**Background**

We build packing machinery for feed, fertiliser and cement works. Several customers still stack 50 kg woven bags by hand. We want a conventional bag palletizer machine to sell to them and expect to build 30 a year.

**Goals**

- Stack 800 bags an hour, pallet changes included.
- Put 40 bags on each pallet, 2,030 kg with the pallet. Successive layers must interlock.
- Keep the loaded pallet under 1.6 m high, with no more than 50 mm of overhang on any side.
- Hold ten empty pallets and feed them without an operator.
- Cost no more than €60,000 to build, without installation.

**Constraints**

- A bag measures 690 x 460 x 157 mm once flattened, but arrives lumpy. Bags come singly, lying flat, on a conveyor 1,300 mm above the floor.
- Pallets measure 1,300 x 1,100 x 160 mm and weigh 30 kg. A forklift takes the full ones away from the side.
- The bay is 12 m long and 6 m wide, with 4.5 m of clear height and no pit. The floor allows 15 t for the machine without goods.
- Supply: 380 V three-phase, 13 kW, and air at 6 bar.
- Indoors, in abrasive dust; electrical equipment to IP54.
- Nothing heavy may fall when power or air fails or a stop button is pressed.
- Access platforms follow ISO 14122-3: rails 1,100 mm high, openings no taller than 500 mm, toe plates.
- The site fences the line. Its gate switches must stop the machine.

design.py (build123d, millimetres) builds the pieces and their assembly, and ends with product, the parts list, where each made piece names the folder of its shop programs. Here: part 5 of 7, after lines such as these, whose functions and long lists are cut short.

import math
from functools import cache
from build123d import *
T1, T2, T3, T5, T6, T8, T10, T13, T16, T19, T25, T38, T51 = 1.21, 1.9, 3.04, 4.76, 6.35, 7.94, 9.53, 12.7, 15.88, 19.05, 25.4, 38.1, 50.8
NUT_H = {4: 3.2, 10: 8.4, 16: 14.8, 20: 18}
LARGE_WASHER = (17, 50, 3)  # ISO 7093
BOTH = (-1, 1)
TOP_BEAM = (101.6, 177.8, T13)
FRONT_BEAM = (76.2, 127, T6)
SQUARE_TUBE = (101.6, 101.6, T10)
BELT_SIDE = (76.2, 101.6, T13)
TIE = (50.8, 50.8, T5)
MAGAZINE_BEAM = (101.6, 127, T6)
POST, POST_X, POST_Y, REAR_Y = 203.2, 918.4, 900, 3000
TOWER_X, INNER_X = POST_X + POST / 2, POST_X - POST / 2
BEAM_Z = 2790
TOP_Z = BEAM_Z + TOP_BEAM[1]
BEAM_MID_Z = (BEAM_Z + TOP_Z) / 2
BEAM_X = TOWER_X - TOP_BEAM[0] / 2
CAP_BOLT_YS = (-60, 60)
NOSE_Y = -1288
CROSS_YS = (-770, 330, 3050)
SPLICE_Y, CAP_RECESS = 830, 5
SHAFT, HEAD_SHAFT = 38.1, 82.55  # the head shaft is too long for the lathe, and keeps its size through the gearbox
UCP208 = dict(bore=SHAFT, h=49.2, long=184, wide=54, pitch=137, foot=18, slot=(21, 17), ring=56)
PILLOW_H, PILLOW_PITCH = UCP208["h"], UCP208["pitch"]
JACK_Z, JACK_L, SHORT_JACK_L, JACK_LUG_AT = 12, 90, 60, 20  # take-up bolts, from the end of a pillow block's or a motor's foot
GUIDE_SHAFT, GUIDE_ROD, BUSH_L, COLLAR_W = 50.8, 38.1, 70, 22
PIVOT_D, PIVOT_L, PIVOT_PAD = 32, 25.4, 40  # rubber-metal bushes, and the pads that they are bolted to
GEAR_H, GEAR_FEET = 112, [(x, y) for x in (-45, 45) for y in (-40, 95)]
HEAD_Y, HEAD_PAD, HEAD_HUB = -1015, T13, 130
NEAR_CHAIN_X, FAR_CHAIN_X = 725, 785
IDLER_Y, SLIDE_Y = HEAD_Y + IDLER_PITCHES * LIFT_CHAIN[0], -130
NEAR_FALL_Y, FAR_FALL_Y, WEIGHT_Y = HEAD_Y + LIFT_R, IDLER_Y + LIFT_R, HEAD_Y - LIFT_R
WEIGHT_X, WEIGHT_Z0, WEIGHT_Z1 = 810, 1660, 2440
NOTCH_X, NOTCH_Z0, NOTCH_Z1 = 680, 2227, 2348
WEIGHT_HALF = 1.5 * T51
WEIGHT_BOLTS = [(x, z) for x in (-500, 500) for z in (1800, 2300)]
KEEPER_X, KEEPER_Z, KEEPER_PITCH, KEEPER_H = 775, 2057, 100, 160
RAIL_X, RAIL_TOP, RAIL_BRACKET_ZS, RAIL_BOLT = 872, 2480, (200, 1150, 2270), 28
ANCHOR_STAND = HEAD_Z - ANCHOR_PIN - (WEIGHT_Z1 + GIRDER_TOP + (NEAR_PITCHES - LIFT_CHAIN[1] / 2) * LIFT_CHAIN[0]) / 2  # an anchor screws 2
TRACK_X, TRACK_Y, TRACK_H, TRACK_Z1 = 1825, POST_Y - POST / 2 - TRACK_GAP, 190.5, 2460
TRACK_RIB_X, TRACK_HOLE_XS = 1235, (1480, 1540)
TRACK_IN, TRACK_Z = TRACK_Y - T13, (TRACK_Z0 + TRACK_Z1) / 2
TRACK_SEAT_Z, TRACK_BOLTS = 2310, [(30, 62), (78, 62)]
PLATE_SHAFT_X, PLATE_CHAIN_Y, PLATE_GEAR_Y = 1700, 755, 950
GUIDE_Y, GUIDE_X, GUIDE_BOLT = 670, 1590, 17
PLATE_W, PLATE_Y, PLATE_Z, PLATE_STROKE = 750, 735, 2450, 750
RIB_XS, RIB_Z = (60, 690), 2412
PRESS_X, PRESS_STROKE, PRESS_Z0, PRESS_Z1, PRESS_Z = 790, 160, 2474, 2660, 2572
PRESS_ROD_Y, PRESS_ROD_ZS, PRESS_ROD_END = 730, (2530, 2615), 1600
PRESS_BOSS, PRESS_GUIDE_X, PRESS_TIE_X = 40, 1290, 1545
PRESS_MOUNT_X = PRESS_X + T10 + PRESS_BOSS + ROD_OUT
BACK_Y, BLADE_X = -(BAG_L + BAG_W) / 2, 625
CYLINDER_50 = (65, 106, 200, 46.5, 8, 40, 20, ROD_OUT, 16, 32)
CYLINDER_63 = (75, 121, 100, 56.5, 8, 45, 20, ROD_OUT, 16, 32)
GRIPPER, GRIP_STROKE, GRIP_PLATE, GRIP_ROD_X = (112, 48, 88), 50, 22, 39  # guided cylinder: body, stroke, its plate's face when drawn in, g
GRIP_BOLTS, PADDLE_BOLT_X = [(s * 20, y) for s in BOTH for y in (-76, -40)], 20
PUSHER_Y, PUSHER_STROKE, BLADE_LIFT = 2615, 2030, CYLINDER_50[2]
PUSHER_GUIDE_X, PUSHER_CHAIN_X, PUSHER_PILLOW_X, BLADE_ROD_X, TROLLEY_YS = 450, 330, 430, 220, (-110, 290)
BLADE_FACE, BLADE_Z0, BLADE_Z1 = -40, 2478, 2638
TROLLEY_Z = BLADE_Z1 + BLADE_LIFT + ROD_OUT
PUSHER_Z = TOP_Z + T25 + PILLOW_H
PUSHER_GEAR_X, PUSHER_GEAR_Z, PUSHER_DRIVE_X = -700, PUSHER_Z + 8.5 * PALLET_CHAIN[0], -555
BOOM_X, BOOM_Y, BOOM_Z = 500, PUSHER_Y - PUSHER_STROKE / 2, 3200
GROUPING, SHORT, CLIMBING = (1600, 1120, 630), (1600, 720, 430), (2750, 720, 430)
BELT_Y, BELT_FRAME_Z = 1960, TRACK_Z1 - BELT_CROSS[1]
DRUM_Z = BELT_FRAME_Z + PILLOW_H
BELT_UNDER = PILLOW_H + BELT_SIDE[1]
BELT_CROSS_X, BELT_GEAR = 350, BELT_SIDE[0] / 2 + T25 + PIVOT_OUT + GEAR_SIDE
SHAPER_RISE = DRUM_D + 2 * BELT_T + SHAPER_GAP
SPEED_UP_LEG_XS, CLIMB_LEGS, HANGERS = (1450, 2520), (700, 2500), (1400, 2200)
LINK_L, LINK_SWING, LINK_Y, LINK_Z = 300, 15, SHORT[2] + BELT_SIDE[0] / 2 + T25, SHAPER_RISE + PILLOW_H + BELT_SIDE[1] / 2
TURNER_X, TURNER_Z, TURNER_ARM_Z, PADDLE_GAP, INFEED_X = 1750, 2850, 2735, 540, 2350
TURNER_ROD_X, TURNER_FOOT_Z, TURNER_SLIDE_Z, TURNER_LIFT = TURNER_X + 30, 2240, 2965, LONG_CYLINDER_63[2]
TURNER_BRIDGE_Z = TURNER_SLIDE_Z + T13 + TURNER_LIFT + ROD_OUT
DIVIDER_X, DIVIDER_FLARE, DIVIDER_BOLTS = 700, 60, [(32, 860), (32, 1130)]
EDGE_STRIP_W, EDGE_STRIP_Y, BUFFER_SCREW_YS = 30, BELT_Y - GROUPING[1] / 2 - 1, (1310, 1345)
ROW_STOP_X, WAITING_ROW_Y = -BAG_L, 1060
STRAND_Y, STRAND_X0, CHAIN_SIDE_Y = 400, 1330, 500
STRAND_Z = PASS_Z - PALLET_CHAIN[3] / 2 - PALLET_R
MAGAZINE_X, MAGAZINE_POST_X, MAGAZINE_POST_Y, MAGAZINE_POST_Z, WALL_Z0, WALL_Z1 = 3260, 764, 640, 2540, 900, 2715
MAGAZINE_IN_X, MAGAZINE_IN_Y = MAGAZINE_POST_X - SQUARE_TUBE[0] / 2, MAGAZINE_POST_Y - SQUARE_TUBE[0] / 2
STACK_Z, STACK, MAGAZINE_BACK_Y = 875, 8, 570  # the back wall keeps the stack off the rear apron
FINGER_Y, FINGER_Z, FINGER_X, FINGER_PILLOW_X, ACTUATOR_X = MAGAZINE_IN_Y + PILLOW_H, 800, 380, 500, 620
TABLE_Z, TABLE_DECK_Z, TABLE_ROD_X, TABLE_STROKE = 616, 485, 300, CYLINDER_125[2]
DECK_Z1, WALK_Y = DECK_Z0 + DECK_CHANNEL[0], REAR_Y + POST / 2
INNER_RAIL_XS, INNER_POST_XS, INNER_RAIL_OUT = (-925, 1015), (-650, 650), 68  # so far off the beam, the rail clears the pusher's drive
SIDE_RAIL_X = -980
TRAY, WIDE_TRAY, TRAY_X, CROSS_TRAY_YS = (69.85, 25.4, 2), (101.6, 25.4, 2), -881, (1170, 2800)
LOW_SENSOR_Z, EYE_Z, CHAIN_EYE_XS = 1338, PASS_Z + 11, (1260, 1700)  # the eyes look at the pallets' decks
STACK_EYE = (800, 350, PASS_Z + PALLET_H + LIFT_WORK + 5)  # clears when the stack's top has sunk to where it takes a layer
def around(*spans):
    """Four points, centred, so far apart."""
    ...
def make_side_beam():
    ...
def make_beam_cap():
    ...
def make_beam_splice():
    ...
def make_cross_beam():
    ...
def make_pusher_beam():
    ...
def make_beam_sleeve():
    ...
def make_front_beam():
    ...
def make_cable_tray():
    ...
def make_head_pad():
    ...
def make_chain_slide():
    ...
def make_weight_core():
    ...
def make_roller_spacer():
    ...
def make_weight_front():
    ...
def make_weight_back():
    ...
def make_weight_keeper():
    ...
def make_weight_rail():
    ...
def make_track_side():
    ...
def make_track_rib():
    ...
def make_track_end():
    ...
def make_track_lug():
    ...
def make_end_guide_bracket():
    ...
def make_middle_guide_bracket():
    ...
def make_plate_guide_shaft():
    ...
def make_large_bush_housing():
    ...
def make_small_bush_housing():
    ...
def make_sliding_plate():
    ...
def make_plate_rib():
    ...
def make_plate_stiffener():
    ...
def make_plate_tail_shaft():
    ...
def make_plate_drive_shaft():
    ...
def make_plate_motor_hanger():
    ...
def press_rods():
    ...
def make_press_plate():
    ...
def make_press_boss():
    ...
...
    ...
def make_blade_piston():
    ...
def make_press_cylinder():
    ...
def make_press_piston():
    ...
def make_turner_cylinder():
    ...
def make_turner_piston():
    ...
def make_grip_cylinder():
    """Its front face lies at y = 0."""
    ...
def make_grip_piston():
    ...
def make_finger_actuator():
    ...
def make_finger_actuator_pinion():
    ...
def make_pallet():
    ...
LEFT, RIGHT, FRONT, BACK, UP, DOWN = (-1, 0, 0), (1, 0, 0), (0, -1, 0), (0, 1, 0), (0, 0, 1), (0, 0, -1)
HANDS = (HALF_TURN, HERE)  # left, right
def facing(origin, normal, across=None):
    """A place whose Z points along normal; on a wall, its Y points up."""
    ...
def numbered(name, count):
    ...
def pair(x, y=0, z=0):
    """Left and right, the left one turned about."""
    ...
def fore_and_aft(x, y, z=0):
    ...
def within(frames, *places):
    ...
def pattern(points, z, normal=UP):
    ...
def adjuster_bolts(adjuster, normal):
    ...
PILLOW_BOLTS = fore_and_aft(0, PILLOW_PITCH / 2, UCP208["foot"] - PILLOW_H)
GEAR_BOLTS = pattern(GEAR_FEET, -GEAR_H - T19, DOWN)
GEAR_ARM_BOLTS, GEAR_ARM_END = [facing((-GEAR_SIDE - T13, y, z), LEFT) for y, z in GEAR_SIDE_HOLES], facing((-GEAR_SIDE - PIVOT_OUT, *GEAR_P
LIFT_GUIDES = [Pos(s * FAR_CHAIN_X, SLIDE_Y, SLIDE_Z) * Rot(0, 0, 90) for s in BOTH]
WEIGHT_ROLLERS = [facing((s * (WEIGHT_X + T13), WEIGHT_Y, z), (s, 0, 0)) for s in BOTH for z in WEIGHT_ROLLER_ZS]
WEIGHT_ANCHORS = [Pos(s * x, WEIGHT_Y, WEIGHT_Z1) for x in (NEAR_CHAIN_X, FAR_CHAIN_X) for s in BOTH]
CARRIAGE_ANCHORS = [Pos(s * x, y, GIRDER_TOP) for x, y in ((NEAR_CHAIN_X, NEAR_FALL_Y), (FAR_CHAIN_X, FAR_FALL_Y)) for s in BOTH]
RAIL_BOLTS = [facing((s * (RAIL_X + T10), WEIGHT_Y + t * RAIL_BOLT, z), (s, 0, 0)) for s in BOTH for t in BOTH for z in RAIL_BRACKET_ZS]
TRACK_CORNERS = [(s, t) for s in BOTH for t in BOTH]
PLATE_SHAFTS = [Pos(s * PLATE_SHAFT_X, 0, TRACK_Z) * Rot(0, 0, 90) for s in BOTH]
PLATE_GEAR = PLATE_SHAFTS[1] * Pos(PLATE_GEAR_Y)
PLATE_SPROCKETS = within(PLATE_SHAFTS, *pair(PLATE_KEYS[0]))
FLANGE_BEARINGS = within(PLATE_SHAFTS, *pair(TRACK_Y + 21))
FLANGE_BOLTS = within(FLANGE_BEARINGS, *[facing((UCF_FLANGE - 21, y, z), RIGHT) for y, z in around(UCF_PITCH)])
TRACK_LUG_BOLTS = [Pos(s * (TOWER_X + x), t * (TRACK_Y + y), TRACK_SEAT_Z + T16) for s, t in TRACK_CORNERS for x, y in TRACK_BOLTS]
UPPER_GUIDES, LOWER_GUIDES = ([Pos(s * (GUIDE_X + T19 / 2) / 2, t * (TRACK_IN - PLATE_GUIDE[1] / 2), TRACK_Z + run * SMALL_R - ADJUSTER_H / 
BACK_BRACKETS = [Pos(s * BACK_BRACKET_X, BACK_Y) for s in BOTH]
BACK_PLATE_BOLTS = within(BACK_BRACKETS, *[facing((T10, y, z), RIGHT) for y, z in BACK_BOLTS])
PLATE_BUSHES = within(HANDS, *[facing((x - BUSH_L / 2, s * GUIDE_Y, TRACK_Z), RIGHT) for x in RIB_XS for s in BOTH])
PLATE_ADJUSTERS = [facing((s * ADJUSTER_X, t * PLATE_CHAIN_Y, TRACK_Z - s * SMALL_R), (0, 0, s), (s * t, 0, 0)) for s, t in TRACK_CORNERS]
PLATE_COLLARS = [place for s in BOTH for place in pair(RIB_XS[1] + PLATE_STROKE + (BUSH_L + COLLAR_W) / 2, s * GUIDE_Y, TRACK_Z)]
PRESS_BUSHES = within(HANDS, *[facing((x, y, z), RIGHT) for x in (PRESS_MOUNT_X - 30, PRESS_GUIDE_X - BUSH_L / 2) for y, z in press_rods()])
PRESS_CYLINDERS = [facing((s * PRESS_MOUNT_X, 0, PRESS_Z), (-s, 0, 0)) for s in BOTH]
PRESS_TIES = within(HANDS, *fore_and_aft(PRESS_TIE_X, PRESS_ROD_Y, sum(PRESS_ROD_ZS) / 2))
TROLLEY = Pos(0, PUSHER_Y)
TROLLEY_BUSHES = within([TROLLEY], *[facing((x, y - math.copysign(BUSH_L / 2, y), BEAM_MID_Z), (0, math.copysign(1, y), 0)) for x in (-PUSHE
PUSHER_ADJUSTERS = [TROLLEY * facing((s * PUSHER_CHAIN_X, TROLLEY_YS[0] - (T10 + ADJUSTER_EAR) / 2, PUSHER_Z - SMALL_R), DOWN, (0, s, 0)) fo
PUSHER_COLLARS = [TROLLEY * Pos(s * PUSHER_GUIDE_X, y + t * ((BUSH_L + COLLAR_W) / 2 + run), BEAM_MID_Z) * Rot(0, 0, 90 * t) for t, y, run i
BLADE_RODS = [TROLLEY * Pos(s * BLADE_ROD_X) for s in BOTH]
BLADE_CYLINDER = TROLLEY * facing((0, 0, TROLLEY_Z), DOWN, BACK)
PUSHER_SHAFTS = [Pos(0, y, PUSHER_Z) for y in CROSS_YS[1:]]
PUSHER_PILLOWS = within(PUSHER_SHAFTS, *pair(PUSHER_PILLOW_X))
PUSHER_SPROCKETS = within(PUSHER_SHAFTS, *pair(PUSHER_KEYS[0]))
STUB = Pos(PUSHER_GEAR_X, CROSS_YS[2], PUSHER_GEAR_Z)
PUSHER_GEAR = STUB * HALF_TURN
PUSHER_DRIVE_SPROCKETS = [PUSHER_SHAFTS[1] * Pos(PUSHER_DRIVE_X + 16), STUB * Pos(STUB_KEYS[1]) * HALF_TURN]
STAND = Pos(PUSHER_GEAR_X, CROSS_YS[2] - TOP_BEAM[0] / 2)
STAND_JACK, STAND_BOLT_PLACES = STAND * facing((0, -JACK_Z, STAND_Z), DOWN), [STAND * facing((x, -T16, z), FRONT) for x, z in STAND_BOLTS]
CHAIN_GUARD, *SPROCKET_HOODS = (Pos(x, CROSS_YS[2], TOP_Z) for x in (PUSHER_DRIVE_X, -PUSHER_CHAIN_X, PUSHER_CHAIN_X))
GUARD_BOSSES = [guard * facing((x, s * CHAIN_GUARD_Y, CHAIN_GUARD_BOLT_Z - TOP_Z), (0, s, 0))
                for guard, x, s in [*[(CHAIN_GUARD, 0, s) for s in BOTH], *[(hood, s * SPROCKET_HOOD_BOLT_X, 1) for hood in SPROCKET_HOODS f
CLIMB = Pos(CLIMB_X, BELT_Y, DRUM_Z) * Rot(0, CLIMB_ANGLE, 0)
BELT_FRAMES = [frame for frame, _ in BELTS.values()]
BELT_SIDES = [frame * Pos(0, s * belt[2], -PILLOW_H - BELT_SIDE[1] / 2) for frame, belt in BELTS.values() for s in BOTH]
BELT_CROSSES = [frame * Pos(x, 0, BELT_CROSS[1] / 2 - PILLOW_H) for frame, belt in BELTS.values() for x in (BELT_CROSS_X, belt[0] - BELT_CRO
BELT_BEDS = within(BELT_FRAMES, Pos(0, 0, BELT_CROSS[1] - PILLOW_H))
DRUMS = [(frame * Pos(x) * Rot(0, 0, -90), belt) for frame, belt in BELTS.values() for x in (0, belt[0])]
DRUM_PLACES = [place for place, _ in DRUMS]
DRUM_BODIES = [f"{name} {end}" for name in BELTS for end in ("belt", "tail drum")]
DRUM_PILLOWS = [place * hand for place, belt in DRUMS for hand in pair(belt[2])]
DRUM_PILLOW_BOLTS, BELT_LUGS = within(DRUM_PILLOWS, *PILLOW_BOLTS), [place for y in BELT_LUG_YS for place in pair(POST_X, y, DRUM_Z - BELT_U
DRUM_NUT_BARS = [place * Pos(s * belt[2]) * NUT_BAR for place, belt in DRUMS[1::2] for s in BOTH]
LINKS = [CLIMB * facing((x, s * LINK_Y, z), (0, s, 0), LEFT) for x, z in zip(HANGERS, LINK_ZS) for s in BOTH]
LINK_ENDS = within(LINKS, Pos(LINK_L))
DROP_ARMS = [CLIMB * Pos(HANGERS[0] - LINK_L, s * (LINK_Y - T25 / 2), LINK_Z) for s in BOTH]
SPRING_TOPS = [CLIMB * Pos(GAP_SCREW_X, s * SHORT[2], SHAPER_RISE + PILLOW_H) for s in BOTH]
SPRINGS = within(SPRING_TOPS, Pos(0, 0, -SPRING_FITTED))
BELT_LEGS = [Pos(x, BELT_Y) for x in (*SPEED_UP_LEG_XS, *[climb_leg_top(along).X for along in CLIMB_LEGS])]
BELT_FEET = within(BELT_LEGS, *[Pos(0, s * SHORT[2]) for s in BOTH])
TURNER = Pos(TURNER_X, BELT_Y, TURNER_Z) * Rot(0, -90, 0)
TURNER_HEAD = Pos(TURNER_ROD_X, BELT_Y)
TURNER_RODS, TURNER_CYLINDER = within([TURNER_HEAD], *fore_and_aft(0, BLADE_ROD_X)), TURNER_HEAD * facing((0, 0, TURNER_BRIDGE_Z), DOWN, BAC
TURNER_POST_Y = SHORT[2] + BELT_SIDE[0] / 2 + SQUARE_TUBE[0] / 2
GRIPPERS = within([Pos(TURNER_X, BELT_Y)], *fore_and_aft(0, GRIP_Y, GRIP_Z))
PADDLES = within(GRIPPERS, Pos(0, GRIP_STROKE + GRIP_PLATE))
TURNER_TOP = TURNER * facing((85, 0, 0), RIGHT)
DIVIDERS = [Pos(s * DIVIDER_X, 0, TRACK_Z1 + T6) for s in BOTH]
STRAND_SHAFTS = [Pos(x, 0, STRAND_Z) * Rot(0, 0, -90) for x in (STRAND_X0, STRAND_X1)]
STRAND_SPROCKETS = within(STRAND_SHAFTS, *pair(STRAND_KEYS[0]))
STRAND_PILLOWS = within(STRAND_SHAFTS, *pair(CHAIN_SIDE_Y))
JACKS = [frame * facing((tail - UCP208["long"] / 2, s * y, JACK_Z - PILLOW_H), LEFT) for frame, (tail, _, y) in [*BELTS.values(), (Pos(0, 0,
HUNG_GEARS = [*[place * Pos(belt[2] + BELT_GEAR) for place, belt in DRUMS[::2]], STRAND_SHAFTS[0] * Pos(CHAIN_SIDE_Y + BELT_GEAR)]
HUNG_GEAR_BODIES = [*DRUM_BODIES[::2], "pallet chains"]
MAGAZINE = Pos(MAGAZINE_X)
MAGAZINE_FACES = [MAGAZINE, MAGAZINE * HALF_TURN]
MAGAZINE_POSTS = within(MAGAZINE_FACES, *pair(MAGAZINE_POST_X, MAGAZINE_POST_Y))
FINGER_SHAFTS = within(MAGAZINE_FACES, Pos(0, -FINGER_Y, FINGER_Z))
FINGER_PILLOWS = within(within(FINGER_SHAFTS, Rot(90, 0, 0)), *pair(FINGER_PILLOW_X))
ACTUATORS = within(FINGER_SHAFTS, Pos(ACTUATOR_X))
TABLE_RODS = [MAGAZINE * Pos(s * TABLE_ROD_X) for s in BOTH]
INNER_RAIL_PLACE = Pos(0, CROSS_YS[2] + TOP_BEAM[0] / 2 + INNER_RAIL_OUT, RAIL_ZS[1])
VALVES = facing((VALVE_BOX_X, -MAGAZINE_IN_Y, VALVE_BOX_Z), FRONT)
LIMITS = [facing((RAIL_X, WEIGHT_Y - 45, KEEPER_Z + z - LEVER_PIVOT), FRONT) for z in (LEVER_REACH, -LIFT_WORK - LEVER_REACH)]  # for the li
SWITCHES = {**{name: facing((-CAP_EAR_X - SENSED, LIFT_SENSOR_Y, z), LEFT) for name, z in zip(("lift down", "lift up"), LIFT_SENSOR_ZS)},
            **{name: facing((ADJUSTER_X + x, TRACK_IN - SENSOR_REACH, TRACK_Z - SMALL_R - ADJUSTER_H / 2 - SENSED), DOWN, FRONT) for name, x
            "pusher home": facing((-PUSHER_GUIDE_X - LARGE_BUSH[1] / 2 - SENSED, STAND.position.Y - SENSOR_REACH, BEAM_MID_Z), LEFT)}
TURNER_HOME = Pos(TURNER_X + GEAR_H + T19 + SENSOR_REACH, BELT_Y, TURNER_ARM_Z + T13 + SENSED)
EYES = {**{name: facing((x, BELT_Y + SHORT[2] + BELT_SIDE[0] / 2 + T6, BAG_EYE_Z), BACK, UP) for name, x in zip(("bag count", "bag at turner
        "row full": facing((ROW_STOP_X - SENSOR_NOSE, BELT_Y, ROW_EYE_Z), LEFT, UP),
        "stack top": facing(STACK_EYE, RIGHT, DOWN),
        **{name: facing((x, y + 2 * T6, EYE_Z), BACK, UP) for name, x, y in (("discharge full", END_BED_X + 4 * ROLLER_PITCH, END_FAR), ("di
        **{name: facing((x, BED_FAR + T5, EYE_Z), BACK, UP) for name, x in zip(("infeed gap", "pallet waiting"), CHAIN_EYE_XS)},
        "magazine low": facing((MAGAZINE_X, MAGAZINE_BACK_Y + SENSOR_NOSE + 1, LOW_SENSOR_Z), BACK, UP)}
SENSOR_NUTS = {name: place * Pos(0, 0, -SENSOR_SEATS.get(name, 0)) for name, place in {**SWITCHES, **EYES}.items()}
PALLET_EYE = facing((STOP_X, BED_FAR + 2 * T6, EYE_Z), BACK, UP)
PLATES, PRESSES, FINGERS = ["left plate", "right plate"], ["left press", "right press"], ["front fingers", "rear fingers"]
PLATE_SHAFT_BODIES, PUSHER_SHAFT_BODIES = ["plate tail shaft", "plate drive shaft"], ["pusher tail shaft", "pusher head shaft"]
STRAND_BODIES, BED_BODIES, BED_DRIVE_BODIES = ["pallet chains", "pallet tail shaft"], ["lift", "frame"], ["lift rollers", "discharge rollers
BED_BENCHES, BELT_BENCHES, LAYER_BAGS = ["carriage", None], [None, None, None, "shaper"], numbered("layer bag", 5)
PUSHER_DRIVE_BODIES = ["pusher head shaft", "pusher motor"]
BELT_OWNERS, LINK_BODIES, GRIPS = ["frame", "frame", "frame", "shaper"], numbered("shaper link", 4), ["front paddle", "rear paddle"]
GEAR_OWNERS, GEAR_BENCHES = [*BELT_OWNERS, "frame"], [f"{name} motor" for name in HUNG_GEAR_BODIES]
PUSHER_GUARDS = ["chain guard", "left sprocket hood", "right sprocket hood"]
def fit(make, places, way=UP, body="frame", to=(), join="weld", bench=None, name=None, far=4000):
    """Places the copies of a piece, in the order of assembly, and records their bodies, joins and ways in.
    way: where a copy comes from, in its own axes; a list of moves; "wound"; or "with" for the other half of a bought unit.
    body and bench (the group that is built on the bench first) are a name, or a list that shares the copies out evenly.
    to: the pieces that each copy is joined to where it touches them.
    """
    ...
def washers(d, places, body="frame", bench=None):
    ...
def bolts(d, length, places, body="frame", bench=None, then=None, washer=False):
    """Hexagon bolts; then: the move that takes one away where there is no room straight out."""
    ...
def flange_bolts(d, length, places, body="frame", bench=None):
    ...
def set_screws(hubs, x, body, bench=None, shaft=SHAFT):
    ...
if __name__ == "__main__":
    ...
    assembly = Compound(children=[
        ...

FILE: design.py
        *fit(make_table_boss, [MAGAZINE * Pos(0, 0, TABLE_Z)], DOWN, "magazine table", "Lift table", bench="table"),  # Table boss
        *fit(make_table_rod, within(TABLE_RODS, Pos(0, 0, TABLE_Z)), DOWN, "magazine table", bench="table"),  # Table rod
        *fit(make_table_screw, within(TABLE_RODS, Pos(0, 0, TABLE_Z + T19 - 0.06)), body="magazine table", bench="table"),  # Table screw
        *fit(make_strand_drive_shaft, STRAND_SHAFTS[:1], body=STRAND_BODIES[0], bench=STRAND_BODIES[0]),  # Strand drive shaft
        *fit(make_strand_tail_shaft, STRAND_SHAFTS[1:], body=STRAND_BODIES[1], bench=STRAND_BODIES[1]),  # Strand tail shaft
        *fit(make_key, within(STRAND_SPROCKETS, Pos(0, 0, SHAFT / 2)), body=STRAND_BODIES, bench=STRAND_BODIES),  # Key
        *fit(make_pallet_sprocket, STRAND_SPROCKETS, LEFT, STRAND_BODIES, bench=STRAND_BODIES),  # Pallet sprocket
        *set_screws(STRAND_SPROCKETS, 8, STRAND_BODIES, STRAND_BODIES),  # Set screw
        *fit(make_pillow_block, STRAND_PILLOWS, RIGHT),  # Pillow block
        *fit(make_pillow_insert, STRAND_PILLOWS, "with", STRAND_BODIES),  # Pillow insert
        *flange_bolts(14, 50, within(STRAND_PILLOWS, *PILLOW_BOLTS)),  # Flange bolt M14x50
        *set_screws(STRAND_PILLOWS, grub_x(UCP208), STRAND_BODIES),  # Set screw
        *fit(make_jack_nut, within(JACKS[8:], Pos(0, 0, JACK_LUG_AT + T13)), BACK),  # Jack nut
        *bolts(10, JACK_L, within(JACKS[8:], Pos(0, 0, JACK_L)), then=(0, 500, 0)),  # Bolt M10x90
        *fit(make_pallet_chain, [Pos(STRAND_X0, s * STRAND_Y, STRAND_Z) for s in BOTH], "wound"),  # Pallet chain
        *fit(make_magazine_foot, MAGAZINE_POSTS),  # Magazine foot
        *fit(make_magazine_post, MAGAZINE_POSTS, to="Magazine foot"),  # Magazine post
        *fit(make_magazine_post_cap, MAGAZINE_POSTS, to="Magazine post"),  # Magazine post cap
        *fit(make_magazine_beam, within(MAGAZINE_FACES, *[Pos(0, -MAGAZINE_POST_Y, z) for z in (T10 + MAGAZINE_BEAM[1] / 2, 583)]), to="Magazine post"),  # Magazine beam
        *fit(make_valve_plate, [VALVES], BACK, to="Magazine beam"),  # Valve plate
        *fit(make_magazine_sill, within(MAGAZINE_FACES, Pos(MAGAZINE_POST_X, 0, T10 + MAGAZINE_BEAM[1] / 2)), [(0, 0, 150), (-150, 0, 0), (0, -2500, 0)], to="Magazine post"),  # Magazine sill
        *fit(make_magazine_apron, within(MAGAZINE_FACES, Pos(0, -MAGAZINE_IN_Y)), to="Magazine post"),  # Magazine apron
        *fit(make_magazine_rib, within(MAGAZINE_FACES, *[Pos(MAGAZINE_IN_X + TIE[0] / 2, 0, z) for z in (1005, 1700, 2510)]), to="Magazine post"),  # Magazine rib
        *fit(make_magazine_wall, within(MAGAZINE_FACES, Pos(MAGAZINE_IN_X - T6 / 2)), to=("Magazine post", "Magazine rib")),  # Magazine wall
        *fit(make_magazine_back, [MAGAZINE * Pos(0, MAGAZINE_BACK_Y)], to="Magazine wall"),  # Magazine back
        *fit(make_magazine_skirt, [MAGAZINE * Pos(MAGAZINE_POST_X + SQUARE_TUBE[0] / 2)], RIGHT, to=("Magazine post", "Magazine sill")),  # Magazine skirt
        *fit(make_pallet, [MAGAZINE * Pos(0, 0, STACK_Z)], body="pallet stack"),  # Pallet
        *fit(make_finger_shaft, FINGER_SHAFTS, body=FINGERS, bench=FINGERS),  # Finger shaft
        *fit(make_finger, within(FINGER_SHAFTS, Pos(-FINGER_X), Pos(FINGER_X)), RIGHT, FINGERS, "Finger shaft", bench=FINGERS),  # Finger
        *fit(make_pillow_block, FINGER_PILLOWS, RIGHT, bench=FINGERS),  # Pillow block
        *fit(make_pillow_insert, FINGER_PILLOWS, "with", FINGERS),  # Pillow insert
        *set_screws(FINGER_PILLOWS, grub_x(UCP208), FINGERS, FINGERS),  # Set screw
        *fit(make_key, within(ACTUATORS, Pos(0, 0, SHAFT / 2)), body=FINGERS, bench=FINGERS),  # Key
        *fit(make_finger_actuator, ACTUATORS, RIGHT, bench=FINGERS),  # Finger actuator
        *fit(make_finger_actuator_pinion, ACTUATORS, "with", FINGERS),  # Finger actuator pinion
        *set_screws(ACTUATORS, -53, FINGERS, FINGERS),  # Set screw
        *flange_bolts(14, 35, within(FINGER_PILLOWS, *PILLOW_BOLTS)),  # Flange bolt M14x35
        *bolts(8, 20, within(ACTUATORS, *[facing((0, PILLOW_H - 10, s * 85), FRONT) for s in BOTH])),  # Bolt M8x20
        # the track frame, the sliding plates and the presses
        *fit(make_track_side, fore_and_aft(0, TRACK_Y - T13 / 2, TRACK_Z), bench="track"),  # Track side
        *fit(make_track_end, pair(TRACK_X, 0, TRACK_Z), to="Track side", bench="track"),  # Track end
        *fit(make_track_rib, [place for s in BOTH for place in fore_and_aft(s * TRACK_RIB_X, TRACK_Y, TRACK_Z)], to="Track side", bench="track"),  # Track rib
        *fit(make_track_lug, [facing((s * TOWER_X, t * TRACK_Y, TRACK_SEAT_Z + T16 / 2), (0, 0, s * t), (s, 0, 0)) for s, t in TRACK_CORNERS], BACK, to="Track side", bench="track"),  # Track lug
        *fit(make_plate_motor_hanger, [PLATE_GEAR * GEAR_ARM_END], to="Track side", bench="track"),  # Plate motor hanger
        *fit(make_sliding_plate, within(HANDS, Pos(0, 0, PLATE_Z)), body=PLATES, bench="plates"),  # Sliding plate
        *fit(make_plate_rib, within(HANDS, *[Pos(x, 0, TRACK_Z) for x in RIB_XS]), DOWN, PLATES, "Sliding plate", bench="plates"),  # Plate rib
        *fit(make_plate_stiffener, within(HANDS, *[Pos(x, 0, TRACK_Z) for x in (270, 480)]), DOWN, PLATES, "Sliding plate", bench="plates"),  # Plate stiffener
        *fit(make_large_bush_housing, PLATE_BUSHES, body=PLATES, to="Plate rib", bench="plates", far=100),  # Large bush housing
        *fit(make_chain_adjuster, PLATE_ADJUSTERS, BACK, PLATES, bench="plates"),  # Chain adjuster
        *bolts(10, 25, [bolt for place, (s, _) in zip(PLATE_ADJUSTERS, TRACK_CORNERS) for bolt in adjuster_bolts(place, (s, 0, 0))], PLATES, "plates"),  # Bolt M10x25
        *fit(make_large_bush, PLATE_BUSHES, body=PLATES, to="Large bush housing", join="press", bench="plates", far=100),  # Large bush
        *fit(make_middle_guide_bracket, fore_and_aft(0, GUIDE_Y, TRACK_Z), DOWN, bench="plates"),  # Middle guide bracket
        *fit(make_plate_guide_shaft, fore_and_aft(0, GUIDE_Y, TRACK_Z), RIGHT, bench="plates"),  # Plate guide shaft
        *fit(make_stop_collar, PLATE_COLLARS, RIGHT, bench="plates"),  # Stop collar
        *set_screws(PLATE_COLLARS, 0, "frame", "plates", GUIDE_SHAFT),  # Set screw
        *fit(make_end_guide_bracket, [p for s in BOTH for p in fore_and_aft(s * (GUIDE_X + T19 / 2), GUIDE_Y, TRACK_Z)], bench="plates"),  # End guide bracket
        *bolts(16, 45, [facing((s * (GUIDE_X + T19), t * GUIDE_Y, TRACK_Z), (s, 0, 0)) for s, t in TRACK_CORNERS], bench="plates"),  # Bolt M16x45
        *bolts(10, 30, [facing((k * (GUIDE_X + T19 / 2), t * TRACK_Y, TRACK_Z + s * GUIDE_BOLT), (0, t, 0)) for k in (-1, 0, 1) for s, t in TRACK_CORNERS], bench="track"),  # Bolt M10x30
        *fit(make_plate_chain_guide, UPPER_GUIDES[2:], to="Track side", bench="track", far=200),  # Plate chain guide
        *fit(make_plate_chain_guide, UPPER_GUIDES[:2] + LOWER_GUIDES, DOWN, to="Track side", bench="track", far=200),  # Plate chain guide
        *fit(make_stack_eye_arm, [Pos(STACK_EYE[0])], DOWN, to="Track side", bench="track"),  # Stack eye arm
        *fit(make_sensor_bracket, [SWITCHES["plates shut"], SWITCHES["plates open"]], to="Track side", bench="track"),  # Sensor bracket
        *fit(make_press_bridge, pair(PRESS_MOUNT_X), to="Track side", bench="track"),  # Press bridge
        *fit(make_press_guide, within(HANDS, *fore_and_aft(PRESS_GUIDE_X, PRESS_ROD_Y)), to="Track side", bench="track"),  # Press guide
        *fit(make_press_gusset, within(HANDS, *[Pos(PRESS_GUIDE_X + T19 / 2, s * (TRACK_IN + T6 / 2), TRACK_Z1) for s in BOTH]), RIGHT, to=("Track side", "Press guide"), bench="track"),  # Press gusset
        *fit(make_press_gusset, within(HANDS, *[Pos(PRESS_MOUNT_X, s * (TRACK_IN + T6 / 2), TRACK_Z1) for s in BOTH]), to=("Track side", "Press bridge"), bench="track"),  # Press gusset
        *fit(make_small_bush_housing, PRESS_BUSHES, to=("Press bridge", "Press guide"), bench="track", far=150),  # Small bush housing
        *fit(make_press_bridge_rib, pair(PRESS_MOUNT_X, 0, PRESS_Z1 + 5), to="Press bridge", bench="track"),  # Press bridge rib
        *fit(make_back_plate_bracket, BACK_BRACKETS, to="Track side", bench="track"),  # Back plate bracket
        *fit(make_back_plate_tongue, BACK_BRACKETS, bench="track"),  # Back plate tongue
        *fit(make_back_plate, [Pos(0, BACK_Y)], BACK, to="Back plate tongue", bench="track"),  # Back plate
        *washers(12, BACK_PLATE_BOLTS, bench="track"),  # Washer M12
        *bolts(12, 25, BACK_PLATE_BOLTS, bench="track", washer=True),  # Bolt M12x25
        *fit(make_small_bush, PRESS_BUSHES, to="Small bush housing", join="press", bench="track", far=150),  # Small bush
        *fit(make_press_cylinder, PRESS_CYLINDERS, DOWN, bench="track"),  # Press cylinder
        *fit(make_press_piston, PRESS_CYLINDERS, "with", PRESSES),  # Press piston
        *bolts(8, 35, within(PRESS_CYLINDERS, *pattern(around(CYLINDER_63[3]), T19)), bench="track"),  # Bolt M8x35
        *fit(make_press_plate, pair(PRESS_X), body=PRESSES, bench=PRESSES),  # Press plate
        *fit(make_press_boss, pair(PRESS_X + T10, 0, PRESS_Z), RIGHT, PRESSES, "Press plate", bench=PRESSES),  # Press boss
        *fit(make_press_rod, within(HANDS, *[Pos(PRESS_X + T10, y, z) for y, z in press_rods()]), RIGHT, PRESSES, bench="track"),  # Press rod
        *bolts(12, 30, within(HANDS, *[facing((PRESS_X, y, z), LEFT) for y, z in press_rods()]), PRESSES, "track"),  # Bolt M12x30
        *fit(make_press_tie, PRESS_TIES[1::2], RIGHT, PRESSES, bench="track"),  # Press tie
        *fit(make_press_tie, PRESS_TIES[::2], LEFT, PRESSES, bench="track"),  # Press tie
        *set_screws(within(PRESS_TIES, *[Pos(0, 0, s * (PRESS_ROD_ZS[1] - PRESS_ROD_ZS[0]) / 2) for s in BOTH]), 0, PRESSES, "track"),  # Set screw
        *fit(make_sprocket, PLATE_SPROCKETS, body=PLATE_SHAFT_BODIES, bench="track"),  # Sprocket
        *fit(make_plate_tail_shaft, PLATE_SHAFTS[:1], body=PLATE_SHAFT_BODIES[0], bench=PLATE_SHAFT_BODIES[0]),  # Plate tail shaft
        *fit(make_plate_drive_shaft, PLATE_SHAFTS[1:], body=PLATE_SHAFT_BODIES[1], bench=PLATE_SHAFT_BODIES[1]),  # Plate drive shaft
        *fit(make_key, within(PLATE_SPROCKETS, Pos(0, 0, SHAFT / 2)), body=PLATE_SHAFT_BODIES, bench=PLATE_SHAFT_BODIES),  # Key
        *set_screws(PLATE_SPROCKETS, 8, PLATE_SHAFT_BODIES, "track"),  # Set screw
        *fit(make_flange_bearing, FLANGE_BEARINGS, RIGHT),  # Flange bearing
        *fit(make_flange_insert, FLANGE_BEARINGS, "with", PLATE_SHAFT_BODIES),  # Flange insert
        *flange_bolts(14, 35, FLANGE_BOLTS),  # Flange bolt M14x35
        *set_screws(FLANGE_BEARINGS, grub_x(UCP208), PLATE_SHAFT_BODIES),  # Set screw
        *washers(16, TRACK_LUG_BOLTS),  # Washer M16
        *bolts(16, 35, TRACK_LUG_BOLTS, washer=True),  # Bolt M16x35
        *fit(make_key, [PLATE_GEAR * Pos(0, 0, SHAFT / 2)], body=PLATE_SHAFT_BODIES[1]),  # Key
        *fit(make_axis_gearmotor, [PLATE_GEAR], bench="plate motor"),  # Axis gearmotor
        *fit(make_axis_gearmotor_output, [PLATE_GEAR], "with", PLATE_SHAFT_BODIES[1]),  # Axis gearmotor output
        *fit(make_gear_arm, [PLATE_GEAR], LEFT, bench="plate motor"),  # Gear arm
        *fit(make_pivot_bush, [PLATE_GEAR * GEAR_ARM_END], DOWN, to="Gear arm", join="press", bench="plate motor"),  # Pivot bush
        *fit(make_pivot_sleeve, [PLATE_GEAR * GEAR_ARM_END], "with"),  # Pivot sleeve
        *bolts(10, 30, within([PLATE_GEAR], *GEAR_ARM_BOLTS), bench="plate motor"),  # Bolt M10x30
        *bolts(12, 40, [PLATE_GEAR * GEAR_ARM_END * Pos(0, 0, PIVOT_L)]),  # Bolt M12x40
        *set_screws([PLATE_GEAR], 75, PLATE_SHAFT_BODIES[1]),  # Set screw
        *fit(make_plate_chain, [Pos(-PLATE_SHAFT_X, s * PLATE_CHAIN_Y, TRACK_Z) for s in BOTH], "wound"),  # Plate chain
        # the bag belts and the turner
        *fit(make_belt_leg_foot, BELT_FEET),  # Belt leg foot
        *fit(make_belt_leg, BELT_FEET[:4], to="Belt leg foot"),  # Belt leg
        *fit(make_tall_climb_leg, BELT_FEET[4:6], to="Belt leg foot"),  # Tall climb leg
        *fit(make_short_climb_leg, BELT_FEET[6:], to="Belt leg foot"),  # Short climb leg
        *fit(make_belt_leg_tie, within(BELT_LEGS, Pos(0, 0, 400)), to=("Belt leg", "Tall climb leg", "Short climb leg")),  # Belt leg tie
        *fit(make_belt_leg_cap, [*within(BELT_FEET[:4], Pos(0, 0, DRUM_Z - BELT_UNDER)), *[CLIMB * Pos(x, s * SHORT[2], -BELT_UNDER) for x in CLIMB_LEGS for s in BOTH]], to=("Belt leg", "Tall climb leg", "Short climb leg")),  # Belt leg cap
        *fit(make_short_belt_side, BELT_SIDES[:4], to="Belt leg cap"),  # Short belt side
        *fit(make_belt_lug, BELT_LUGS, to="Short belt side"),  # Belt lug
        *bolts(12, 40, within(BELT_LUGS, Pos(0, 0, T25))),  # Bolt M12x40
        *fit(make_nut_bar, DRUM_NUT_BARS[:4], BACK, far=260),  # Nut bar
        *fit(make_long_belt_side, BELT_SIDES[4:6], to="Belt leg cap"),  # Long belt side
        *fit(make_nut_bar, DRUM_NUT_BARS[4:6], BACK, far=260),  # Nut bar
        *fit(make_wide_belt_cross, BELT_CROSSES[:2], to="Short belt side"),  # Wide belt cross
        *fit(make_narrow_belt_cross, BELT_CROSSES[2:6], to=("Short belt side", "Long belt side")),  # Narrow belt cross
        *fit(make_grouping_bed, BELT_BEDS[:1], to="Wide belt cross"),  # Grouping bed
        *fit(make_short_bed, BELT_BEDS[1:2], to="Narrow belt cross"),  # Short bed
        *fit(make_climbing_bed, BELT_BEDS[2:3], to="Narrow belt cross"),  # Climbing bed
        *fit(make_hanger_pad, [CLIMB * Pos(x, s * (LINK_Y - 1.5 * T13), -PILLOW_H - BELT_SIDE[1] / 2) for x in HANGERS for s in BOTH], to="Long belt side"),  # Hanger pad
        *fit(make_shaper_hanger, [CLIMB * Pos(x, s * (LINK_Y - T13 / 2)) for x in HANGERS for s in BOTH], to="Hanger pad"),  # Shaper hanger
        *fit(make_anchor_nut, within(SPRING_TOPS, Pos(0, 0, -SHAPER_RISE - 2 * PILLOW_H))),  # Anchor nut

        *fit(make_gap_screw, within(SPRING_TOPS, Pos(0, 0, -T10))),  # Gap screw
        *fit(make_anchor_nut, within(SPRINGS, Pos(0, 0, -T8 - NUT_H[20]))),  # Anchor nut
        *fit(make_spring_seat, SPRINGS),  # Spring seat
        *fit(make_shaper_spring, SPRINGS),  # Shaper spring
        *fit(make_short_belt_side, BELT_SIDES[6:], body="shaper", bench="shaper"),  # Short belt side
        *fit(make_spring_spigot, SPRING_TOPS, DOWN, "shaper", "Short belt side", bench="shaper"),  # Spring spigot
        *fit(make_shaper_drop_arm, DROP_ARMS, body="shaper", to="Short belt side", bench="shaper"),  # Shaper drop arm
        *fit(make_pivot_pad, LINK_ENDS[2:], body="shaper", to="Short belt side", bench="shaper"),  # Pivot pad
        *fit(make_nut_bar, DRUM_NUT_BARS[6:], BACK, "shaper", bench="shaper", far=260),  # Nut bar
        *fit(make_narrow_belt_cross, BELT_CROSSES[6:], body="shaper", to="Short belt side", bench="shaper"),  # Narrow belt cross
        *fit(make_short_bed, BELT_BEDS[3:], body="shaper", to="Narrow belt cross", bench="shaper"),  # Short bed
        *fit(make_pivot_pad, within(HUNG_GEARS, GEAR_ARM_END), body=GEAR_OWNERS, to=("Short belt side", "Long belt side", "Chain side"), bench=[*BELT_BENCHES, None], far=80),  # Pivot pad
        *fit(make_jack_lug, JACKS[:8], BACK, BELT_OWNERS, to=("Short belt side", "Long belt side"), bench=BELT_BENCHES, far=40),  # Jack lug
        *fit(make_row_stop, [Pos(ROW_STOP_X - T16 / 2, BELT_Y, BELT_FRAME_Z)], to="Short belt side"),  # Row stop
        *fit(make_edge_strip, [Pos(0, EDGE_STRIP_Y, TRACK_Z1)], to="Wide belt cross"),  # Edge strip
        *fit(make_buffer_table, [Pos(0, 0, TRACK_Z1)]),  # Buffer table
        *fit(make_buffer_table_screw, [place for y in BUFFER_SCREW_YS for place in pair(GROUPING[0] / 2 - BELT_CROSS_X, y, TRACK_Z1 + T6 - 0.04)], far=60),  # Buffer table screw
        *fit(make_turner_post, [Pos(TURNER_X + GEAR_H + T19 + SQUARE_TUBE[0] / 2, BELT_Y + s * TURNER_POST_Y) for s in BOTH], to="Short belt side"),  # Turner post
        *fit(make_turner_bridge, [TURNER_HEAD * Pos(0, 0, TURNER_BRIDGE_Z)], to="Turner post"),  # Turner bridge
        *fit(make_small_bush_housing, within(TURNER_RODS, Pos(0, 0, TURNER_BRIDGE_Z - 30)), to="Turner bridge"),  # Small bush housing
        *fit(make_wide_drive_axle, DRUM_PLACES[:1], body=DRUM_BODIES[0], bench=DRUM_BODIES[0]),  # Wide drive axle
        *fit(make_wide_tail_axle, DRUM_PLACES[1:2], body=DRUM_BODIES[1], bench=DRUM_BODIES[1]),  # Wide tail axle
        *fit(make_narrow_drive_axle, DRUM_PLACES[2::2], body=DRUM_BODIES[2::2], bench=DRUM_BODIES[2::2]),  # Narrow drive axle
        *fit(make_narrow_tail_axle, DRUM_PLACES[3::2], body=DRUM_BODIES[3::2], bench=DRUM_BODIES[3::2]),  # Narrow tail axle
        *fit(make_wide_drum_tube, DRUM_PLACES[:2], RIGHT, DRUM_BODIES[:2], bench=DRUM_BODIES[:2]),  # Wide drum tube
        *fit(make_narrow_drum_tube, DRUM_PLACES[2:], RIGHT, DRUM_BODIES[2:], bench=DRUM_BODIES[2:]),  # Narrow drum tube
        *fit(make_drum_disc, [place * hand for place, belt in DRUMS for hand in pair(belt[1] / 2 + 1)], RIGHT, DRUM_BODIES,
             ("Wide drive axle", "Wide tail axle", "Narrow drive axle", "Narrow tail axle", "Wide drum tube", "Narrow drum tube"), bench=DRUM_BODIES),  # Drum disc
        *fit(make_wide_lagging, DRUM_PLACES[:2], "wound", DRUM_BODIES[:2], "Wide drum tube", "glue", DRUM_BODIES[:2]),  # Wide lagging
        *fit(make_narrow_lagging, DRUM_PLACES[2:], "wound", DRUM_BODIES[2:], "Narrow drum tube", "glue", DRUM_BODIES[2:]),  # Narrow lagging
        *fit(make_pillow_block, DRUM_PILLOWS, RIGHT, BELT_OWNERS, bench=DRUM_BODIES),  # Pillow block
        *fit(make_pillow_insert, DRUM_PILLOWS, "with", DRUM_BODIES),  # Pillow insert
        *set_screws(DRUM_PILLOWS, grub_x(UCP208), DRUM_BODIES, DRUM_BODIES),  # Set screw
        *fit(make_key, within(HUNG_GEARS, Pos(0, 0, SHAFT / 2)), body=HUNG_GEAR_BODIES, bench=[*DRUM_BODIES[::2], None], far=100),  # Key
        *fit(make_belt_gearmotor, HUNG_GEARS, body=GEAR_OWNERS, bench=GEAR_BENCHES),  # Belt gearmotor
        *fit(make_belt_gearmotor_output, HUNG_GEARS, "with", HUNG_GEAR_BODIES),  # Belt gearmotor output
        *fit(make_gear_arm, HUNG_GEARS, LEFT, GEAR_OWNERS, bench=GEAR_BENCHES),  # Gear arm
        *fit(make_pivot_bush, within(HUNG_GEARS, GEAR_ARM_END), DOWN, GEAR_OWNERS, "Gear arm", "press", GEAR_BENCHES),  # Pivot bush
        *fit(make_pivot_sleeve, within(HUNG_GEARS, GEAR_ARM_END), "with", GEAR_OWNERS),  # Pivot sleeve
        *bolts(10, 30, within(HUNG_GEARS, *GEAR_ARM_BOLTS), GEAR_OWNERS, GEAR_BENCHES),  # Bolt M10x30
        *set_screws(HUNG_GEARS, 75, HUNG_GEAR_BODIES, [*DRUM_BODIES[::2], None]),  # Set screw
        *flange_bolts(14, 50, DRUM_PILLOW_BOLTS, BELT_OWNERS, BELT_BENCHES),  # Flange bolt M14x50
        *bolts(12, 40, within(HUNG_GEARS, GEAR_ARM_END * Pos(0, 0, PIVOT_L)), GEAR_OWNERS, [*BELT_BENCHES, None]),  # Bolt M12x40
        *fit(make_jack_nut, within(JACKS[:8], Pos(0, 0, JACK_LUG_AT + T13)), body=BELT_OWNERS, bench=BELT_BENCHES, far=30),  # Jack nut
        *bolts(10, JACK_L, within(JACKS[:8], Pos(0, 0, JACK_L)), BELT_OWNERS, BELT_BENCHES),  # Bolt M10x90
        *fit(make_shaper_link, LINKS, body=LINK_BODIES, bench=LINK_BODIES),  # Shaper link
        *fit(make_pivot_bush, LINKS + LINK_ENDS, UP, 2 * LINK_BODIES, "Shaper link", "press", 2 * LINK_BODIES),  # Pivot bush
        *fit(make_pivot_sleeve, LINKS + LINK_ENDS, "with", ["frame", "shaper"]),  # Pivot sleeve
        *bolts(12, 40, within(LINKS + LINK_ENDS, Pos(0, 0, PIVOT_L)), ["frame", "shaper"]),  # Bolt M12x40
        *fit(make_bag_eye_post, [EYES["bag count"], EYES["bag at turner"]], to="Short belt side", far=40),  # Bag eye post
        *fit(make_chain_eye_post, [Pos(x) for x in CHAIN_EYE_XS], BACK, to="Chain side", far=40),  # Chain eye post
        *fit(make_sensor_bracket, [SENSOR_NUTS[name] for name in ("discharge full", "discharge gap", "magazine low")], to=("Bed low side", "Magazine back"), far=40),  # Sensor bracket
        *fit(make_sensor_bracket, [PALLET_EYE], RIGHT, "lift", "Lift bed far side", far=100),  # Sensor bracket
        *fit(make_grouping_belt, BELT_FRAMES[:1], "wound"),  # Grouping belt
        *fit(make_short_belt, BELT_FRAMES[1::2], "wound", BELT_OWNERS[1::2]),  # Short belt
        *fit(make_climbing_belt, [CLIMB], "wound"),  # Climbing belt
        *fit(make_left_divider, DIVIDERS[:1]),  # Left divider
        *fit(make_divider, DIVIDERS[1:]),  # Divider
        *bolts(6, 10, [place * Pos(s * x, y, T3) for s, place in zip(BOTH, DIVIDERS) for x, y in DIVIDER_BOLTS]),  # Bolt M6x10
        *fit(make_small_bush, within(TURNER_RODS, Pos(0, 0, TURNER_BRIDGE_Z - 30)), to="Small bush housing", join="press"),  # Small bush
        *fit(make_turner_cylinder, [TURNER_CYLINDER], DOWN),  # Turner cylinder
        *fit(make_turner_piston, [TURNER_CYLINDER * Pos(0, 0, TURNER_LIFT)], "with", "turner lift"),  # Turner piston
        *bolts(8, 35, within([TURNER_CYLINDER], *pattern(around(CYLINDER_63[3]), T19))),  # Bolt M8x35
        *fit(make_turner_slide, [TURNER_HEAD * Pos(0, 0, TURNER_SLIDE_Z)], body="turner lift", bench="turner"),  # Turner slide
        *fit(make_turner_cheek, [Pos(TURNER_X + GEAR_H, BELT_Y, TURNER_Z)], DOWN, "turner lift", "Turner slide", bench="turner"),  # Turner cheek
        *fit(make_sensor_bracket, [TURNER_HOME], RIGHT, "turner lift", "Turner cheek", bench="turner"),  # Sensor bracket
        *fit(make_lifting_rod, within(TURNER_RODS, Pos(0, 0, TURNER_SLIDE_Z + T13)), body="turner lift"),  # Lifting rod
        *bolts(12, 30, within(TURNER_RODS, facing((0, 0, TURNER_SLIDE_Z), DOWN)), "turner lift"),  # Bolt M12x30
        *fit(make_rod_nut, [TURNER_HEAD * facing((0, 0, TURNER_SLIDE_Z), DOWN)], body="turner lift", far=50),  # Rod nut
        *fit(make_turner_shaft, [TURNER], body="turner", bench="paddles"),  # Turner shaft
        *fit(make_turner_arm, [Pos(TURNER_X, BELT_Y, TURNER_ARM_Z)], DOWN, "turner", "Turner shaft", bench="paddles"),  # Turner arm
        *fit(make_grip_cylinder, GRIPPERS, DOWN, "turner", bench="paddles"),  # Grip cylinder
        *fit(make_grip_piston, within(GRIPPERS, Pos(0, GRIP_STROKE)), "with", GRIPS),  # Grip piston
        *bolts(8, 25, within(GRIPPERS, *pattern(GRIP_BOLTS, GRIPPER[1] / 2 + T13)), "turner", "paddles"),  # Bolt M8x25
        *fit(make_turner_paddle, PADDLES, BACK, GRIPS, bench="paddles"),  # Turner paddle
        *bolts(8, 20, within(PADDLES, *[facing((s * PADDLE_BOLT_X, T5, 0), BACK) for s in BOTH]), GRIPS, "paddles"),  # Bolt M8x20
        *fit(make_key, [TURNER * Pos(0, 0, SHAFT / 2)], body="turner", bench="paddles"),  # Key
        *fit(make_belt_gearmotor, [TURNER], RIGHT, "turner lift", bench="paddles"),  # Belt gearmotor
        *fit(make_belt_gearmotor_output, [TURNER], "with", "turner"),  # Belt gearmotor output
        *set_screws([TURNER], 75, "turner", "paddles"),  # Set screw
        *fit(lambda: make_washer(LARGE_WASHER), [TURNER_TOP], body="turner", bench="paddles", name="Retaining washer"),  # Retaining washer
        *bolts(16, 30, [TURNER_TOP * Pos(0, 0, LARGE_WASHER[2])], "turner", "paddles"),  # Bolt M16x30
        *bolts(10, 35, within([TURNER], *GEAR_BOLTS), "turner lift"),  # Bolt M10x35
        # the counterweight and its rails
        *fit(make_weight_core, [Pos(0, WEIGHT_Y)], body="counterweight", bench="weight"),  # Weight core
        *fit(make_weight_front, [Pos(0, WEIGHT_Y - T51 / 2)], FRONT, "counterweight", bench="weight"),  # Weight front
        *fit(make_weight_back, [Pos(0, WEIGHT_Y + T51 / 2)], BACK, "counterweight", bench="weight"),  # Weight back
        *bolts(20, 130, [facing((x, WEIGHT_Y + WEIGHT_HALF, z), BACK) for x, z in WEIGHT_BOLTS], "counterweight", "weight"),  # Bolt M20x130
        *fit(make_roller_spacer, WEIGHT_ROLLERS, body="counterweight", bench="weight"),  # Roller spacer
        *fit(make_track_roller_stud, WEIGHT_ROLLERS, body="counterweight", bench="weight"),  # Track roller stud
        *fit(make_track_roller, WEIGHT_ROLLERS, "with", numbered("weight roller", 4)),  # Track roller
        *fit(make_anchor_nut, WEIGHT_ANCHORS, body="counterweight", bench="weight"),  # Anchor nut
        *fit(make_chain_anchor, within(WEIGHT_ANCHORS, Pos(0, 0, ANCHOR_STAND)), body="counterweight", bench="weight"),  # Chain anchor
        *fit(make_anchor_nut, within(WEIGHT_ANCHORS, facing((0, 0, NOTCH_Z1 - WEIGHT_Z1), DOWN)), [(0, 0, 60), (0, 300, 0)], "counterweight", bench="weight"),  # Anchor nut
        *fit(make_weight_rail, within(pair(RAIL_X, WEIGHT_Y), Rot(0, 0, 90)), FRONT, bench="weight"),  # Weight rail
        *flange_bolts(8, 20, RAIL_BOLTS),  # Flange bolt M8x20
        *fit(make_switch_bracket, LIMITS, to="Weight rail"),  # Switch bracket
        *fit(make_weight_keeper, pair(KEEPER_X, WEIGHT_Y - WEIGHT_HALF - T19 / 2, KEEPER_Z), RIGHT, "counterweight"),  # Weight keeper
        *bolts(10, 35, [facing((s * KEEPER_X, WEIGHT_Y - WEIGHT_HALF - T19, KEEPER_Z + t * KEEPER_PITCH / 2), FRONT) for s in BOTH for t in BOTH], "counterweight"),  # Bolt M10x35
        *fit(make_anchor_nut, CARRIAGE_ANCHORS, body="lift", far=300),  # Anchor nut
        *fit(make_chain_anchor, within(CARRIAGE_ANCHORS, Pos(0, 0, ANCHOR_STAND)), body="lift", far=300),  # Chain anchor
        # the top frame and the pusher
        *fit(make_side_beam, [Pos(s * BEAM_X, 0, BEAM_MID_Z) for s in BOTH], bench="top frame"),  # Side beam
        *fit(make_beam_cap, [Pos(s * BEAM_X, y - t * (CAP_RECESS + T5 / 2), BEAM_MID_Z) * hand for s in BOTH for t, y, hand in zip(BOTH, (NOSE_Y, WALK_Y), HANDS)], BACK, to="Side beam", bench="top frame"),  # Beam cap
        *fit(make_beam_splice, pair(TOWER_X, SPLICE_Y, BEAM_MID_Z), to="Side beam", bench="top frame"),  # Beam splice
        *fit(make_cross_beam, [Pos(0, CROSS_YS[0], BEAM_MID_Z)], to="Side beam", bench="top frame"),  # Cross beam
        *fit(make_pusher_beam, [Pos(0, y, BEAM_MID_Z) for y in CROSS_YS[1:]], to="Side beam", bench="top frame"),  # Pusher beam
        *fit(make_beam_sleeve, [Pos(s * PUSHER_GUIDE_X, y, BEAM_MID_Z) for y in CROSS_YS[1:] for s in BOTH], BACK, to="Pusher beam", far=200, bench="top frame"),  # Beam sleeve
        *fit(make_front_beam, [Pos(0, NOSE_Y + FRONT_BEAM[0] / 2, TOP_Z - FRONT_BEAM[1] / 2)], to="Side beam", bench="top frame"),  # Front beam
        *fit(make_head_pad, pair(BEAM_X, HEAD_Y, TOP_Z), to="Side beam", bench="top frame"),  # Head pad
        *fit(make_chain_slide, pair(FAR_CHAIN_X, SLIDE_Y, TOP_Z), to=("Cross beam", "Pusher beam"), bench="top frame"),  # Chain slide
        *fit(make_lift_chain_guide, LIFT_GUIDES, to="Chain slide", bench="top frame"),  # Lift chain guide
        *fit(make_cable_tray, [Pos(TRAY_X, REAR_Y - 110, TOP_Z)], to=("Cross beam", "Pusher beam"), bench="top frame"),  # Cable tray
        *fit(make_jack_lug, [STAND_JACK], BACK, to="Pusher beam", bench="top frame", far=100),  # Jack lug
        *fit(make_guard_boss, GUARD_BOSSES, to="Pusher beam", bench="top frame", far=100),  # Guard boss
        *fit(make_pillow_pad, within(PUSHER_PILLOWS, Pos(0, 0, -PILLOW_H - T25)), to="Pusher beam", bench="top frame"),  # Pillow pad
        *fit(make_inner_rail_post, within([INNER_RAIL_PLACE], *[Pos(x) for x in INNER_POST_XS]), BACK, to="Pusher beam", bench="top frame", far=200),  # Inner rail post
        *fit(make_inner_rail, [INNER_RAIL_PLACE], to="Inner rail post", bench="top frame"),  # Inner rail
        *fit(make_side_rail, [Pos(SIDE_RAIL_X)], to="Side beam", bench="top frame"),  # Side rail
        *fit(make_pusher_motor_stand, [STAND], bench="top frame"),  # Pusher motor stand
        *fit(make_pusher_motor_seat, [PUSHER_GEAR * Pos(0, 0, -GEAR_H)], to="Pusher motor stand", bench="top frame"),  # Pusher motor seat
        *washers(16, STAND_BOLT_PLACES, bench="top frame"),  # Washer M16
        *bolts(16, 35, STAND_BOLT_PLACES, bench="top frame", washer=True),  # Bolt M16x35
        *fit(make_jack_nut, [STAND_JACK * Pos(0, 0, JACK_LUG_AT + T13)], bench="top frame", far=60),  # Jack nut
        *bolts(10, SHORT_JACK_L, [STAND_JACK * Pos(0, 0, SHORT_JACK_L)], bench="top frame"),  # Bolt M10x60
        *fit(make_sensor_bracket, [SWITCHES["pusher home"]], RIGHT, to="Pusher beam", bench="top frame", far=100),  # Sensor bracket
        *fit(make_hose_boom, [Pos(0, BOOM_Y)], to="Side beam", bench="top frame"),  # Hose boom
        *fit(make_rail_cap, [facing((BOOM_X, BOOM_Y, BOOM_Z), LEFT)], BACK, to="Hose boom", bench="top frame"),  # Rail cap
        *fit(make_trolley_deck, [TROLLEY * Pos(0, 0, TROLLEY_Z)], body="pusher", bench="trolley"),  # Trolley deck
        *fit(make_small_bush_housing, within(BLADE_RODS, Pos(0, 0, TROLLEY_Z - 25)), body="pusher", to="Trolley deck", bench="trolley"),  # Small bush housing
        *fit(make_trolley_cheek, [TROLLEY * Pos(0, y) for y in TROLLEY_YS], body="pusher", to="Trolley deck", bench="trolley"),  # Trolley cheek
        *fit(make_large_bush_housing, TROLLEY_BUSHES, body="pusher", to="Trolley cheek", bench="trolley"),  # Large bush housing
        *fit(make_chain_adjuster, PUSHER_ADJUSTERS, DOWN, "pusher", bench="trolley"),  # Chain adjuster
        *bolts(10, 25, [bolt for place in PUSHER_ADJUSTERS for bolt in adjuster_bolts(place, FRONT)], "pusher", "trolley"),  # Bolt M10x25
        *fit(make_large_bush, TROLLEY_BUSHES, body="pusher", to="Large bush housing", join="press", bench="trolley"),  # Large bush
        *fit(make_small_bush, within(BLADE_RODS, Pos(0, 0, TROLLEY_Z - 25)), body="pusher", to="Small bush housing", join="press", bench="trolley"),  # Small bush
        *fit(make_blade_cylinder, [BLADE_CYLINDER], DOWN, "pusher", bench="trolley"),  # Blade cylinder
        *fit(make_blade_piston, [BLADE_CYLINDER * Pos(0, 0, BLADE_LIFT)], "with", "blade lift"),  # Blade piston
        *bolts(8, 25, within([BLADE_CYLINDER], *pattern(around(CYLINDER_50[3]), T13)), "pusher", "trolley"),  # Bolt M8x25
        *fit(make_lifting_rod, within(BLADE_RODS, Pos(0, 0, BLADE_Z1)), body="blade lift", bench="trolley"),  # Lifting rod
        *fit(make_pusher_blade, [TROLLEY], DOWN, "blade lift", bench="trolley"),  # Pusher blade
        *bolts(12, 30, within(BLADE_RODS, facing((0, 0, BLADE_Z1 - T8), DOWN)), "blade lift", "trolley"),  # Bolt M12x30
        *fit(make_rod_nut, [TROLLEY * facing((0, 0, BLADE_Z1 - T8), DOWN)], body="blade lift", bench="trolley", far=50),  # Rod nut
        *fit(make_pusher_guide_shaft, pair(PUSHER_GUIDE_X, (sum(CROSS_YS[1:]) + T3) / 2, BEAM_MID_Z), FRONT, bench="trolley"),  # Pusher guide shaft
        *fit(make_stop_collar, PUSHER_COLLARS, RIGHT, bench="trolley"),  # Stop collar
        *set_screws(PUSHER_COLLARS, 0, "frame", "trolley", GUIDE_SHAFT),  # Set screw
        *fit(make_shaft_shim, [Pos(s * PUSHER_GUIDE_X, CROSS_YS[1] + TOP_BEAM[0] / 2, BEAM_MID_Z) for s in BOTH], DOWN, bench="top frame", far=100),  # Shaft shim
        *bolts(16, 130, [facing((s * PUSHER_GUIDE_X, y + t * TOP_BEAM[0] / 2, BEAM_MID_Z), (0, t, 0)) for s in BOTH for t, y in zip(BOTH, CROSS_YS[1:])], bench="top frame"),  # Bolt M16x130
        *bolts(12, 25, [facing((s * BEAM_X, post + y, BEAM_Z - T13), DOWN) for s in BOTH for post in (-POST_Y, POST_Y, REAR_Y) for y in CAP_BOLT_YS]),  # Bolt M12x25
        *fit(make_pusher_tail_shaft, PUSHER_SHAFTS[:1], body=PUSHER_SHAFT_BODIES[0], bench=PUSHER_SHAFT_BODIES[0]),  # Pusher tail shaft
        *fit(make_pusher_head_shaft, PUSHER_SHAFTS[1:], body=PUSHER_SHAFT_BODIES[1], bench=PUSHER_SHAFT_BODIES[1]),  # Pusher head shaft
        *fit(make_key, within(PUSHER_SPROCKETS, Pos(0, 0, SHAFT / 2)), body=PUSHER_SHAFT_BODIES, bench=PUSHER_SHAFT_BODIES),  # Key
        *fit(make_sprocket, PUSHER_SPROCKETS, LEFT, PUSHER_SHAFT_BODIES, bench=PUSHER_SHAFT_BODIES),  # Sprocket
        *set_screws(PUSHER_SPROCKETS, 8, PUSHER_SHAFT_BODIES, PUSHER_SHAFT_BODIES),  # Set screw
        *fit(make_pillow_block, PUSHER_PILLOWS, RIGHT, bench=PUSHER_SHAFT_BODIES),  # Pillow block
        *fit(make_pillow_insert, PUSHER_PILLOWS, "with", PUSHER_SHAFT_BODIES),  # Pillow insert
        *set_screws(PUSHER_PILLOWS, grub_x(UCP208), PUSHER_SHAFT_BODIES, PUSHER_SHAFT_BODIES),  # Set screw
        *fit(make_stub_shaft, [STUB], body="pusher motor", bench="pusher motor"),  # Stub shaft
        *fit(make_key, [STUB * Pos(0, 0, SHAFT / 2)], body="pusher motor", bench="pusher motor"),  # Key
        *fit(make_axis_gearmotor, [PUSHER_GEAR], RIGHT, bench="pusher motor"),  # Axis gearmotor
        *fit(make_axis_gearmotor_output, [PUSHER_GEAR], "with", "pusher motor"),  # Axis gearmotor output
        *set_screws([PUSHER_GEAR], 75, "pusher motor", "pusher motor"),  # Set screw
        *fit(make_key, within(PUSHER_DRIVE_SPROCKETS, Pos(0, 0, SHAFT / 2)), body=PUSHER_DRIVE_BODIES, bench=PUSHER_DRIVE_BODIES),  # Key
        *fit(make_pallet_sprocket, PUSHER_DRIVE_SPROCKETS, LEFT, PUSHER_DRIVE_BODIES, bench=PUSHER_DRIVE_BODIES),  # Pallet sprocket
        *set_screws(PUSHER_DRIVE_SPROCKETS, 8, PUSHER_DRIVE_BODIES, PUSHER_DRIVE_BODIES),  # Set screw
        *flange_bolts(14, 35, within(PUSHER_PILLOWS, *PILLOW_BOLTS)),  # Flange bolt M14x35
        *bolts(10, 35, within([PUSHER_GEAR], *GEAR_BOLTS)),  # Bolt M10x35
        *fit(make_pusher_chain, [Pos(s * PUSHER_CHAIN_X, CROSS_YS[1], PUSHER_Z) * Rot(0, 0, 90) for s in BOTH], "wound"),  # Pusher chain
        *fit(make_pusher_drive_chain, [PUSHER_SHAFTS[1] * facing((PUSHER_DRIVE_X, 0, 0), BACK, UP)], "wound"),  # Pusher drive chain
        *fit(make_pusher_chain_guard, [CHAIN_GUARD], bench=PUSHER_GUARDS[0]),  # Pusher chain guard
